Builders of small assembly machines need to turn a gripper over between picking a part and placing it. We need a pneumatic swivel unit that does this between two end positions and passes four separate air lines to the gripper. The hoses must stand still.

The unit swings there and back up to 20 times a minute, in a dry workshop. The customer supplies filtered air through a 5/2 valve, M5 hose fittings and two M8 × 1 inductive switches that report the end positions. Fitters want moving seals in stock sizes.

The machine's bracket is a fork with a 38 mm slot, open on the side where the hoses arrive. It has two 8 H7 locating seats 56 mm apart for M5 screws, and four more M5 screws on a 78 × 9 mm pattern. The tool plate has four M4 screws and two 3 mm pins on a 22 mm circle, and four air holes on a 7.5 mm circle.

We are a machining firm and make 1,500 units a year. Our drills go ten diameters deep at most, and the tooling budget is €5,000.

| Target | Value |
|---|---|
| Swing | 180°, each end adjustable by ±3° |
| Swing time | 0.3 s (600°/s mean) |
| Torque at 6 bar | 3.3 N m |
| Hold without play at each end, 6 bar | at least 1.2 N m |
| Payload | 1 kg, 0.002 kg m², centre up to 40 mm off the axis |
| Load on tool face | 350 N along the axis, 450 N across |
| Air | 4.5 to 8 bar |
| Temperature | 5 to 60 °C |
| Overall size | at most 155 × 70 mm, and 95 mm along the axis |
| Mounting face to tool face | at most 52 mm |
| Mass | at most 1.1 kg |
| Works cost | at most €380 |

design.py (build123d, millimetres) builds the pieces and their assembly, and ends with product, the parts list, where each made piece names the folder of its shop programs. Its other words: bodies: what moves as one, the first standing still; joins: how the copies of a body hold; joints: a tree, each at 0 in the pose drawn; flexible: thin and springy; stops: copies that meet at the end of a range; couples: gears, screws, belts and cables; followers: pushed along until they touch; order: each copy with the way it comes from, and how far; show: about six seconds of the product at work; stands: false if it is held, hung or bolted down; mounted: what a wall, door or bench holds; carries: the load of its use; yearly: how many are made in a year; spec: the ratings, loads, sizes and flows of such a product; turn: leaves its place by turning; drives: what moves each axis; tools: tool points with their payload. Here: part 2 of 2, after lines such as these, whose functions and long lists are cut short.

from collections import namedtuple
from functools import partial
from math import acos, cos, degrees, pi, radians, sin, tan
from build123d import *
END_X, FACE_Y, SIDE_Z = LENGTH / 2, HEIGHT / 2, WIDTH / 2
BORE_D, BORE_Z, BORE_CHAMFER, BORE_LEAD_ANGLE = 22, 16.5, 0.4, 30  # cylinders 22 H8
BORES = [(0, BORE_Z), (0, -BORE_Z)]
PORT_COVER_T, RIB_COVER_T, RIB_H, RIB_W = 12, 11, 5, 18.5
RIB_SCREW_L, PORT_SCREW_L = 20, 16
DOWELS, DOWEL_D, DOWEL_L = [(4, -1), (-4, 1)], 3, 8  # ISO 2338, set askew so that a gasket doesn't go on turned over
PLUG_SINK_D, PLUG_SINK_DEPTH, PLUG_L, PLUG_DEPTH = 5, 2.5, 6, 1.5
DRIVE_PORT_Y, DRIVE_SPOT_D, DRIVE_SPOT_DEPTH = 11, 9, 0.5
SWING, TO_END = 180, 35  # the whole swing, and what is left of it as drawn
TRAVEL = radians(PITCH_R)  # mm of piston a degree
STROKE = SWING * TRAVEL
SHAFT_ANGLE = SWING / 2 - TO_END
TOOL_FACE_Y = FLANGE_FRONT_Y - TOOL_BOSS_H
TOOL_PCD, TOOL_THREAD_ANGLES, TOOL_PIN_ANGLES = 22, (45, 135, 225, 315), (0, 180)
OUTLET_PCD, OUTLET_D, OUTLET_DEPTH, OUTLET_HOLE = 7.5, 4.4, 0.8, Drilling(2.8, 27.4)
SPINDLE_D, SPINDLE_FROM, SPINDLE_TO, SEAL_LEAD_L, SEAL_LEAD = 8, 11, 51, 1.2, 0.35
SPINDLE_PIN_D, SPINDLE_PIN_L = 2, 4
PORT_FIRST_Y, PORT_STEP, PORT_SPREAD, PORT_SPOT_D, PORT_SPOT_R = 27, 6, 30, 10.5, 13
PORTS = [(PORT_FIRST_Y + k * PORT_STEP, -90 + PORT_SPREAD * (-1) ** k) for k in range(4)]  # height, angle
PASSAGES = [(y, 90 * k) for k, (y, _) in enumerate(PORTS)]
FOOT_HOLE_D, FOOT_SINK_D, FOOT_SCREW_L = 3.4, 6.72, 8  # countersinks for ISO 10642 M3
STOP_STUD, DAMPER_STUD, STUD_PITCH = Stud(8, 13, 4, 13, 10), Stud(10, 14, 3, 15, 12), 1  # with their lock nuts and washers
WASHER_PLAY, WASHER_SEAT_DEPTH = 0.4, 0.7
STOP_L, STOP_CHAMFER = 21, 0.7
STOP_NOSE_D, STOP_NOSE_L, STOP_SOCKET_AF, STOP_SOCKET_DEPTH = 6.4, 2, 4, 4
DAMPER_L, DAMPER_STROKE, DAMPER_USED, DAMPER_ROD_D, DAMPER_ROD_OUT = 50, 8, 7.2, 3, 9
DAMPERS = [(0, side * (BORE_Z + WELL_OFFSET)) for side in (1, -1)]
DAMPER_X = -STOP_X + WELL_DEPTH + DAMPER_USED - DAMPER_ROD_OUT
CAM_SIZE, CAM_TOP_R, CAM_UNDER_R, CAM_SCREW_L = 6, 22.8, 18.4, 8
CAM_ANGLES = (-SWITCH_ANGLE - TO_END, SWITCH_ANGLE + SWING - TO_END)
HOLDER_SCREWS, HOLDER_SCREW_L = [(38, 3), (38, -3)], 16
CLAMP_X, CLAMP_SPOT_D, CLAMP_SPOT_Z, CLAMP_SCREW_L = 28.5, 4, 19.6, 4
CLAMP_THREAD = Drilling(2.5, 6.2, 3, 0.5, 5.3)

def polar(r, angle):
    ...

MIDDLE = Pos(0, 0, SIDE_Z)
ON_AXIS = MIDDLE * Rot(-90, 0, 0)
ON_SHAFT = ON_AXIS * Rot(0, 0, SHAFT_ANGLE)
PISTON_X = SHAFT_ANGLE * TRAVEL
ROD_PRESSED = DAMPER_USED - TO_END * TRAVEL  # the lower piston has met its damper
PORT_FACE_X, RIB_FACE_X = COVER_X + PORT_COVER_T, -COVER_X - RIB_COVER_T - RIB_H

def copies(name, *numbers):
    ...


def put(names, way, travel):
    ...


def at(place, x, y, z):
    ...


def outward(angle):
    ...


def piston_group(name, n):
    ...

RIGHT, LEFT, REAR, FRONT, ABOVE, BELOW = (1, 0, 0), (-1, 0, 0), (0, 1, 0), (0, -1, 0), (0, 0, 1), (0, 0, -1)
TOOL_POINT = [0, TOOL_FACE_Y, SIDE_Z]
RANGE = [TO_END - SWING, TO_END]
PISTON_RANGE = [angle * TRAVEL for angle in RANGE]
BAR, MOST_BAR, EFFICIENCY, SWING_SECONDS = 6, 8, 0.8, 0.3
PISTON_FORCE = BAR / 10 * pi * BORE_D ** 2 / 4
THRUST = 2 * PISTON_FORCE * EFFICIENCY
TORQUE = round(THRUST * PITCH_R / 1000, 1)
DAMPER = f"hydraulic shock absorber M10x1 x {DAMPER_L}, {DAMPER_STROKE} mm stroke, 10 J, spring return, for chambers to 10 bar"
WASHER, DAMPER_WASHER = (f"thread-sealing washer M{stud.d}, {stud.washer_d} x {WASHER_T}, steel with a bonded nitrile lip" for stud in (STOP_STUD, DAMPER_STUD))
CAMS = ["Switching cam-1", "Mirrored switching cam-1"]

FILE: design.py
TUBES, SPINDLE_PINS = copies("Transfer tube", 1, 2, 3, 4), copies("Spindle pin", 1, 2, 3, 4)

product = {
    "name": "Pneumatic swivel unit, size 22, with four air passages",
    "yearly": 1500,
    "pieces": {
        # The cylinders are honed and hard anodised; only threads, the spigot and the seats of bearings, dowels and sleeves are masked.
        "Housing": {"folder": "housing", "material": "aluminium 6061-T6", "finish": "#b9b07f anodised aluminium"},
        "Port cover": {"folder": "port_cover", "material": "aluminium 6061-T6", "finish": "#96804f anodised aluminium",
                       "threads": [{"male": False, "d": STOP_STUD.d, "pitch": STUD_PITCH, "from": [0, y, z], "to": [PORT_COVER_T - WASHER_SEAT_DEPTH, y, z]} for y, z in BORES]},
        "Ribbed cover": {"folder": "ribbed_cover", "material": "aluminium 6061-T6", "finish": "#a88f55 anodised aluminium",
                         "threads": [{"male": False, "d": DAMPER_STUD.d, "pitch": STUD_PITCH, "from": [0, y, z], "to": [WASHER_SEAT_DEPTH - RIB_COVER_T - RIB_H, y, z]}
                                     for y, z in DAMPERS]},
        "Cover gasket": {"folder": "cover_gasket", "material": "card", "finish": "dark grey card"},
        "Label": {"folder": "label", "material": "PET", "finish": "#1d3a7c plastic"},
        "Rack piston": {"folder": "rack_piston", "material": "alloy steel 42CrMo4", "finish": "steel"},
        "Guide band": {"folder": "guide_band", "material": "acetal (POM)", "finish": "white plastic", "flexible": True},
        "Pinion shaft": {"folder": "pinion_shaft", "material": "alloy steel 42CrMo4", "finish": "steel"},
        "Air spindle": {"folder": "air_spindle", "material": "stainless steel 420", "finish": "stainless steel"},
        "Transfer tube": {"folder": "transfer_tube", "material": "stainless steel 304", "finish": "stainless steel"},
        "Cam ring": {"folder": "cam_ring", "material": "alloy steel 42CrMo4", "finish": "steel"},
        "Switching cam": {"folder": "switching_cam", "material": "alloy steel 42CrMo4", "finish": "nickel"},
        "Mirrored switching cam": {"folder": "mirrored_cam", "material": "alloy steel 42CrMo4", "finish": "nickel"},
        "Shim": {"folder": "shim", "material": "stainless steel 303", "finish": "stainless steel"},
        "Distributor": {"folder": "distributor", "material": "aluminium 6061-T6", "finish": "#b5a582 anodised aluminium"},
        "Stop screw": {"folder": "stop_screw", "material": "alloy steel 42CrMo4", "finish": "steel",
                       "threads": [{"male": True, "d": STOP_STUD.d, "pitch": STUD_PITCH, "from": [0, 0, STOP_NOSE_L], "to": [0, 0, STOP_L]}]},
        "Sensor holder": {"folder": "sensor_holder", "material": "aluminium 6061-T6", "finish": "#232325 anodised aluminium"},
        "Knurled sleeve": {"folder": "knurled_sleeve", "material": "stainless steel 303", "finish": "stainless steel"},
        "Locating sleeve": {"folder": "locating_sleeve", "material": "stainless steel 303", "finish": "stainless steel"},
        # Each bearing is one sealed unit, drawn as two rings without balls and lips
        "Front bearing outer": {"bought": "BEARING 6804"},
        "Front bearing inner": {"bought": "BEARING 6804"},
        "Rear bearing outer": {"bought": "BEARING 6802"},
        "Rear bearing inner": {"bought": "BEARING 6802"},
        "Retaining ring": {"bought": "circlip DIN 471 15x1", "material": "spring steel", "finish": "blackened steel", "grams": 0.7, "flexible": True},
        "Damper body": {"bought": DAMPER, "material": "steel", "finish": "nickel", "grams": 19,
                        "threads": [{"male": True, "d": DAMPER_STUD.d, "pitch": STUD_PITCH, "from": [0, 0, 0], "to": [0, 0, -DAMPER_L]}]},
        "Damper rod": {"bought": DAMPER, "material": "steel", "finish": "chrome", "grams": 1.5},
        "Piston seal": {"bought": "ORING 18x2", "material": "rubber NBR"},
        "Rotary seal": {"bought": f"ORING {SPINDLE_D}x1.5", "material": "rubber NBR"},
        # Each washer and its seal are one bonded part, whose lip reaches to the thread's root
        "Sealing washer": {"bought": WASHER, "material": "steel", "finish": "zinc steel", "grams": 0.4},
        "Washer seal": {"bought": WASHER, "material": "rubber NBR", "finish": "black rubber", "grams": 0.05},
        "Damper washer": {"bought": DAMPER_WASHER, "material": "steel", "finish": "zinc steel", "grams": 0.5},
        "Damper washer seal": {"bought": DAMPER_WASHER, "material": "rubber NBR", "finish": "black rubber", "grams": 0.05},
        "Outlet seal": {"bought": "ORING 2.5x1", "material": "rubber NBR"},
        "Lock nut": {"bought": "ISO4035 M8x1"},
        "Damper nut": {"bought": f"flat lock nut M10x1, {DAMPER_STUD.nut_af} across flats x {DAMPER_STUD.nut_t}", "material": "steel", "finish": "zinc steel", "grams": 2.3,
                       "threads": [{"male": False, "d": DAMPER_STUD.d, "pitch": STUD_PITCH, "from": [0, 0, 0], "to": [0, 0, DAMPER_STUD.nut_t]}]},
        "Dowel": {"bought": f"ISO2338 {DOWEL_D}x{DOWEL_L}"},
        "Gallery pin": {"bought": f"ISO2338 {DOWEL_D}x{DOWEL_L}", "finish": "stainless steel"},
        "Spindle pin": {"bought": f"ISO2338 {SPINDLE_PIN_D}x{SPINDLE_PIN_L}", "finish": "stainless steel"},
        "Port cover screw": {"bought": f"ISO4762 M4x{PORT_SCREW_L}", "finish": "blackened steel"},
        "Ribbed cover screw": {"bought": f"ISO4762 M4x{RIB_SCREW_L}", "finish": "blackened steel"},
        "Holder screw": {"bought": f"ISO4762 M2.5x{HOLDER_SCREW_L}", "finish": "blackened steel"},
        "Distributor screw": {"bought": f"ISO10642 M3x{FOOT_SCREW_L}", "finish": "blackened steel"},
        "Gallery plug": {"bought": f"ISO4026 M4x{PLUG_L}", "finish": "zinc steel"},
        "Cam screw": {"bought": f"ISO4026 M2.5x{CAM_SCREW_L}", "finish": "zinc steel"},
        # The nylon tip is drawn in one with its screw
        "Sleeve screw": {"bought": f"socket set screw M3x{CLAMP_SCREW_L} with a nylon tip", "material": "steel", "finish": "zinc steel", "grams": 0.2,
                         "threads": [{"male": True, "d": CLAMP_THREAD.thread, "pitch": CLAMP_THREAD.pitch, "from": [0, 0, 0], "to": [0, 0, -CLAMP_SCREW_L]}]},
    },
    "bodies": {
        "housing": ["Housing-1"],
        "shaft": ["Pinion shaft-1", "Cam ring-1", "Front bearing inner-1", "Rear bearing inner-1", "Shim-1", "Retaining ring-1",
                  "Air spindle-1", *TUBES, *SPINDLE_PINS, *CAMS, *copies("Cam screw", 1, 2), *copies("Outlet seal", 1, 2, 3, 4)],
        "upper piston": ["Rack piston-1", *copies("Guide band", 1, 2), *copies("Piston seal", 1, 2)],
        "lower piston": ["Rack piston-2", *copies("Guide band", 3, 4), *copies("Piston seal", 3, 4)],
        "upper damper rod": ["Damper rod-1"],
        "lower damper rod": ["Damper rod-2"],
    },
    # Cover, holder and distributor screws also have thread locker, and sealant locks and seals the gallery plugs
    "joins": [
        ["Label-1", "Housing-1", "glue"],
        *[[name, "Housing-1", "press"] for name in ("Rear bearing outer-1", *copies("Dowel", 1, 2, 3, 4), *copies("Locating sleeve", 1, 2))],
        *[[name, "Pinion shaft-1", "press"] for name in ("Front bearing inner-1", "Cam ring-1", "Air spindle-1")],
        # Retaining compound holds and seals the pins and tubes; at 8 bar none is pushed with more than 6 N.
        *[[name, "Housing-1", "glue"] for name in copies("Gallery pin", 1, 2)],
        *[[name, "Air spindle-1", "glue"] for name in TUBES + SPINDLE_PINS],
        *[[name, "Pinion shaft-1", "glue"] for name in TUBES],
        # The outlet seals only stick in their recesses, 0.1 tight and greased, until a tool plate clamps them
        *[[name, "Pinion shaft-1", "press"] for name in copies("Outlet seal", 1, 2, 3, 4)],
    ],
    # Stop screws and dampers set each end 3 degrees either way, and the cams slide round their groove; all are listed as locked
    "joints": [
        {"name": "swivel", "type": "hinge", "on": "housing", "moves": "shaft", "at": [0, 0, SIDE_Z], "axis": REAR, "range": RANGE},
        {"name": "upper stroke", "type": "slide", "on": "housing", "moves": "upper piston", "at": at(MIDDLE, PISTON_X, 0, BORE_Z), "axis": RIGHT, "range": PISTON_RANGE},
        {"name": "lower stroke", "type": "slide", "on": "housing", "moves": "lower piston", "at": at(MIDDLE, -PISTON_X, 0, -BORE_Z), "axis": LEFT, "range": PISTON_RANGE},
        {"name": "upper damper", "type": "slide", "on": "housing", "moves": "upper damper rod", "at": at(MIDDLE, DAMPER_X, *DAMPERS[0]), "axis": LEFT,
         "range": [0, DAMPER_STROKE]},
        {"name": "lower damper", "type": "slide", "on": "housing", "moves": "lower damper rod", "at": at(MIDDLE, DAMPER_X, *DAMPERS[1]), "axis": LEFT,
         "range": [-ROD_PRESSED, DAMPER_STROKE - ROD_PRESSED]},
    ],
    # At each end one piston stands on its stop screw while the other still pushes, which takes the play out of the teeth.
    "stops": [
        {"joint": "swivel", "at": RANGE[1], "between": ["Rack piston-1", "Stop screw-1"]},
        {"joint": "swivel", "at": RANGE[0], "between": ["Rack piston-2", "Stop screw-2"]},
    ],
    # Both racks drive the pinion; the lower one is listed as following it
    "couples": [
        {"follows": "swivel", "drive": "upper stroke", "ratio": 1 / TRAVEL, "between": ["Pinion shaft-1", "Rack piston-1"]},
        {"follows": "lower stroke", "drive": "swivel", "ratio": TRAVEL, "between": ["Rack piston-2", "Pinion shaft-1"]},
    ],
    "followers": [
        {"joint": "upper damper", "between": ["Damper rod-1", "Rack piston-1"], "toward": -1},
        {"joint": "lower damper", "between": ["Damper rod-2", "Rack piston-2"], "toward": -1},
    ],
    # The one axis is the swivel: 180 degrees, 3.3 N m at 6 bar, 4.4 at 8, 600 degrees a second.
    # Its motor is the pair of pistons, which the pinion ties together; the thrust of both is listed on the upper one
    "drives": [{"joint": "upper stroke", "by": ["Housing-1", "Rack piston-1"], "rated": round(THRUST), "peak": round(THRUST * MOST_BAR / BAR),
                "speed": round(STROKE / SWING_SECONDS), "brake": False}],
    "tools": [{"on": "Pinion shaft-1", "at": TOOL_POINT, "payload_kg": 1}],
    "order": [
        {"put": ["Housing-1"]},
        put("Gallery plug-1", ABOVE, 10),
        put("Gallery plug-2", BELOW, 10),
        put(copies("Gallery pin", 1, 2), LEFT, 12),
        put(copies("Dowel", 1, 2), RIGHT, 10),
        put(copies("Dowel", 3, 4), LEFT, 10),
        put(["Rear bearing outer-1", "Rear bearing inner-1"], REAR, 15),
        # Guide bands, O-rings and the retaining ring are sprung into their grooves; their ways are listed as straight
        piston_group("upper piston", 1),
        put("@upper piston", RIGHT, 90),
        piston_group("lower piston", 2),
        put("@lower piston", RIGHT, 90),
        {"group": "spindle", "steps": [
            {"put": ["Air spindle-1"]},
            put(SPINDLE_PINS, REAR, 8),
            put(TUBES, FRONT, 8)]},
        {"group": "shaft", "steps": [
            {"put": ["Pinion shaft-1"]},
            put("Cam ring-1", REAR, 50),  # its notch over a pin hole of the tool face
            put(["Front bearing outer-1", "Front bearing inner-1"], REAR, 50),
            put("@spindle", REAR, 25)]},  # its lowest cross hole toward the notch
        # Timing, at mid-swing: the pistons go in screwed to the two posts of a setting gauge, which then sits on the port end's dowels
        # and holds both 15.5 deep, racks inward. The shaft slides in with the notch toward that end, and the gauge comes off.
        put("@shaft", FRONT, 85),
        put("Shim-1", REAR, 45),
        put("Retaining ring-1", REAR, 45),
        put("Cover gasket-1", RIGHT, 10),
        put("Port cover-1", RIGHT, 15),
        put(copies("Port cover screw", 1, 2, 3, 4), RIGHT, 25),
        put("Cover gasket-2", LEFT, 10),
        put("Ribbed cover-1", LEFT, 15),
        put(copies("Ribbed cover screw", 1, 2, 3, 4), LEFT, 30),
        put(copies("Stop screw", 1, 2), RIGHT, 20),
        put(["Damper body-1", "Damper rod-1"], LEFT, 60),
        put(["Damper body-2", "Damper rod-2"], LEFT, 60),
        *[put([f"Sealing washer-{n}", f"Washer seal-{n}"], RIGHT, 15) for n in (1, 2)],
        put(copies("Lock nut", 1, 2), RIGHT, 15),
        *[put([f"Damper washer-{n}", f"Damper washer seal-{n}"], LEFT, 20) for n in (1, 2)],
        put(copies("Damper nut", 1, 2), LEFT, 20),
        {"group": "distributor", "steps": [
            {"put": ["Distributor-1"]},
            *[put(name, REAR, 40) for name in copies("Rotary seal", 1, 2, 3, 4, 5)]]},
        put("@distributor", REAR, 45),
        put(copies("Distributor screw", 1, 2), REAR, 50),
        *[{**put(name, outward(SHAFT_ANGLE), 10), "turn": {"at": TOOL_POINT, "axis": REAR, "angle": SHAFT_ANGLE - angle}}
          for name, angle in zip(CAMS, CAM_ANGLES)],
        *[put(f"Cam screw-{n}", outward(angle), 12) for n, angle in enumerate(CAM_ANGLES, 1)],
        put("Sensor holder-1", FRONT, 15),
        put(copies("Holder screw", 1, 2), FRONT, 25),
        put(copies("Knurled sleeve", 1, 2), RIGHT, 45),
        put("Sleeve screw-1", ABOVE, 20),
        put("Sleeve screw-2", BELOW, 20),
        put(copies("Outlet seal", 1, 2, 3, 4), FRONT, 5),
        put(copies("Locating sleeve", 1, 2), REAR, 10),
        put("Label-1", ABOVE, 5),
    ],
    "show": [
        {"move": {"upper stroke": PISTON_RANGE[1]}, "seconds": 0.6},
        {"move": {"upper stroke": PISTON_RANGE[0]}, "seconds": 1.5},
        {"move": {"upper stroke": PISTON_RANGE[1]}, "seconds": 1.5},
        {"move": {"upper stroke": PISTON_RANGE[0]}, "seconds": 1.2},
        {"move": {"upper stroke": 0}, "seconds": 1.2},
    ],
    "stands": False,
    "mounted": ["Housing-1"],
    "carries": [{"on": ["Pinion shaft-1"], "newtons": 350, "way": FRONT}],
    "spec": {
        "grams": 900,
        "mates": [["Distributor-1", "M5"], ["Port cover-1", "M5"], ["Housing-1", "M5"], ["Pinion shaft-1", f"PCD {TOOL_PCD}"], ["Knurled sleeve-1", "M8x1"]],
        # rated is the air's force on both pistons, before friction
        "work": [{"drive": "upper stroke", "by": "fluid", "out": "swivel", "travel": SWING, "newtons": 1000 * TORQUE, "rated": round(2 * PISTON_FORCE)}],
        "loads": [
            {"on": "Pinion shaft-1", "newtons": 450, "way": BELOW, "at": TOOL_POINT},
            {"joint": "swivel", "newton_metres": TORQUE},
            {"in": "Housing-1", "bar": MOST_BAR},
        ],
        "flows": [
            # ports A and B, each to its far chamber
            *[{"of": "air", "bar": BAR, "bore": 1.5, "in": at(MIDDLE, PORT_FACE_X - 2, side * DRIVE_PORT_Y, 0), "out": at(MIDDLE, 2 - END_X, side * 6, -side * BORE_Z)}
              for side in (1, -1)],
            # the four tool passages
            *[{"of": "air", "bar": BAR, "bore": 1.5, "in": at(ON_AXIS, *polar(PORT_SPOT_R - 3, port), y), "out": at(ON_SHAFT, *polar(OUTLET_PCD / 2, outlet), TOOL_FACE_Y + 4)}
              for (y, port), (_, outlet) in zip(PORTS, PASSAGES)],
        ],
    },
}
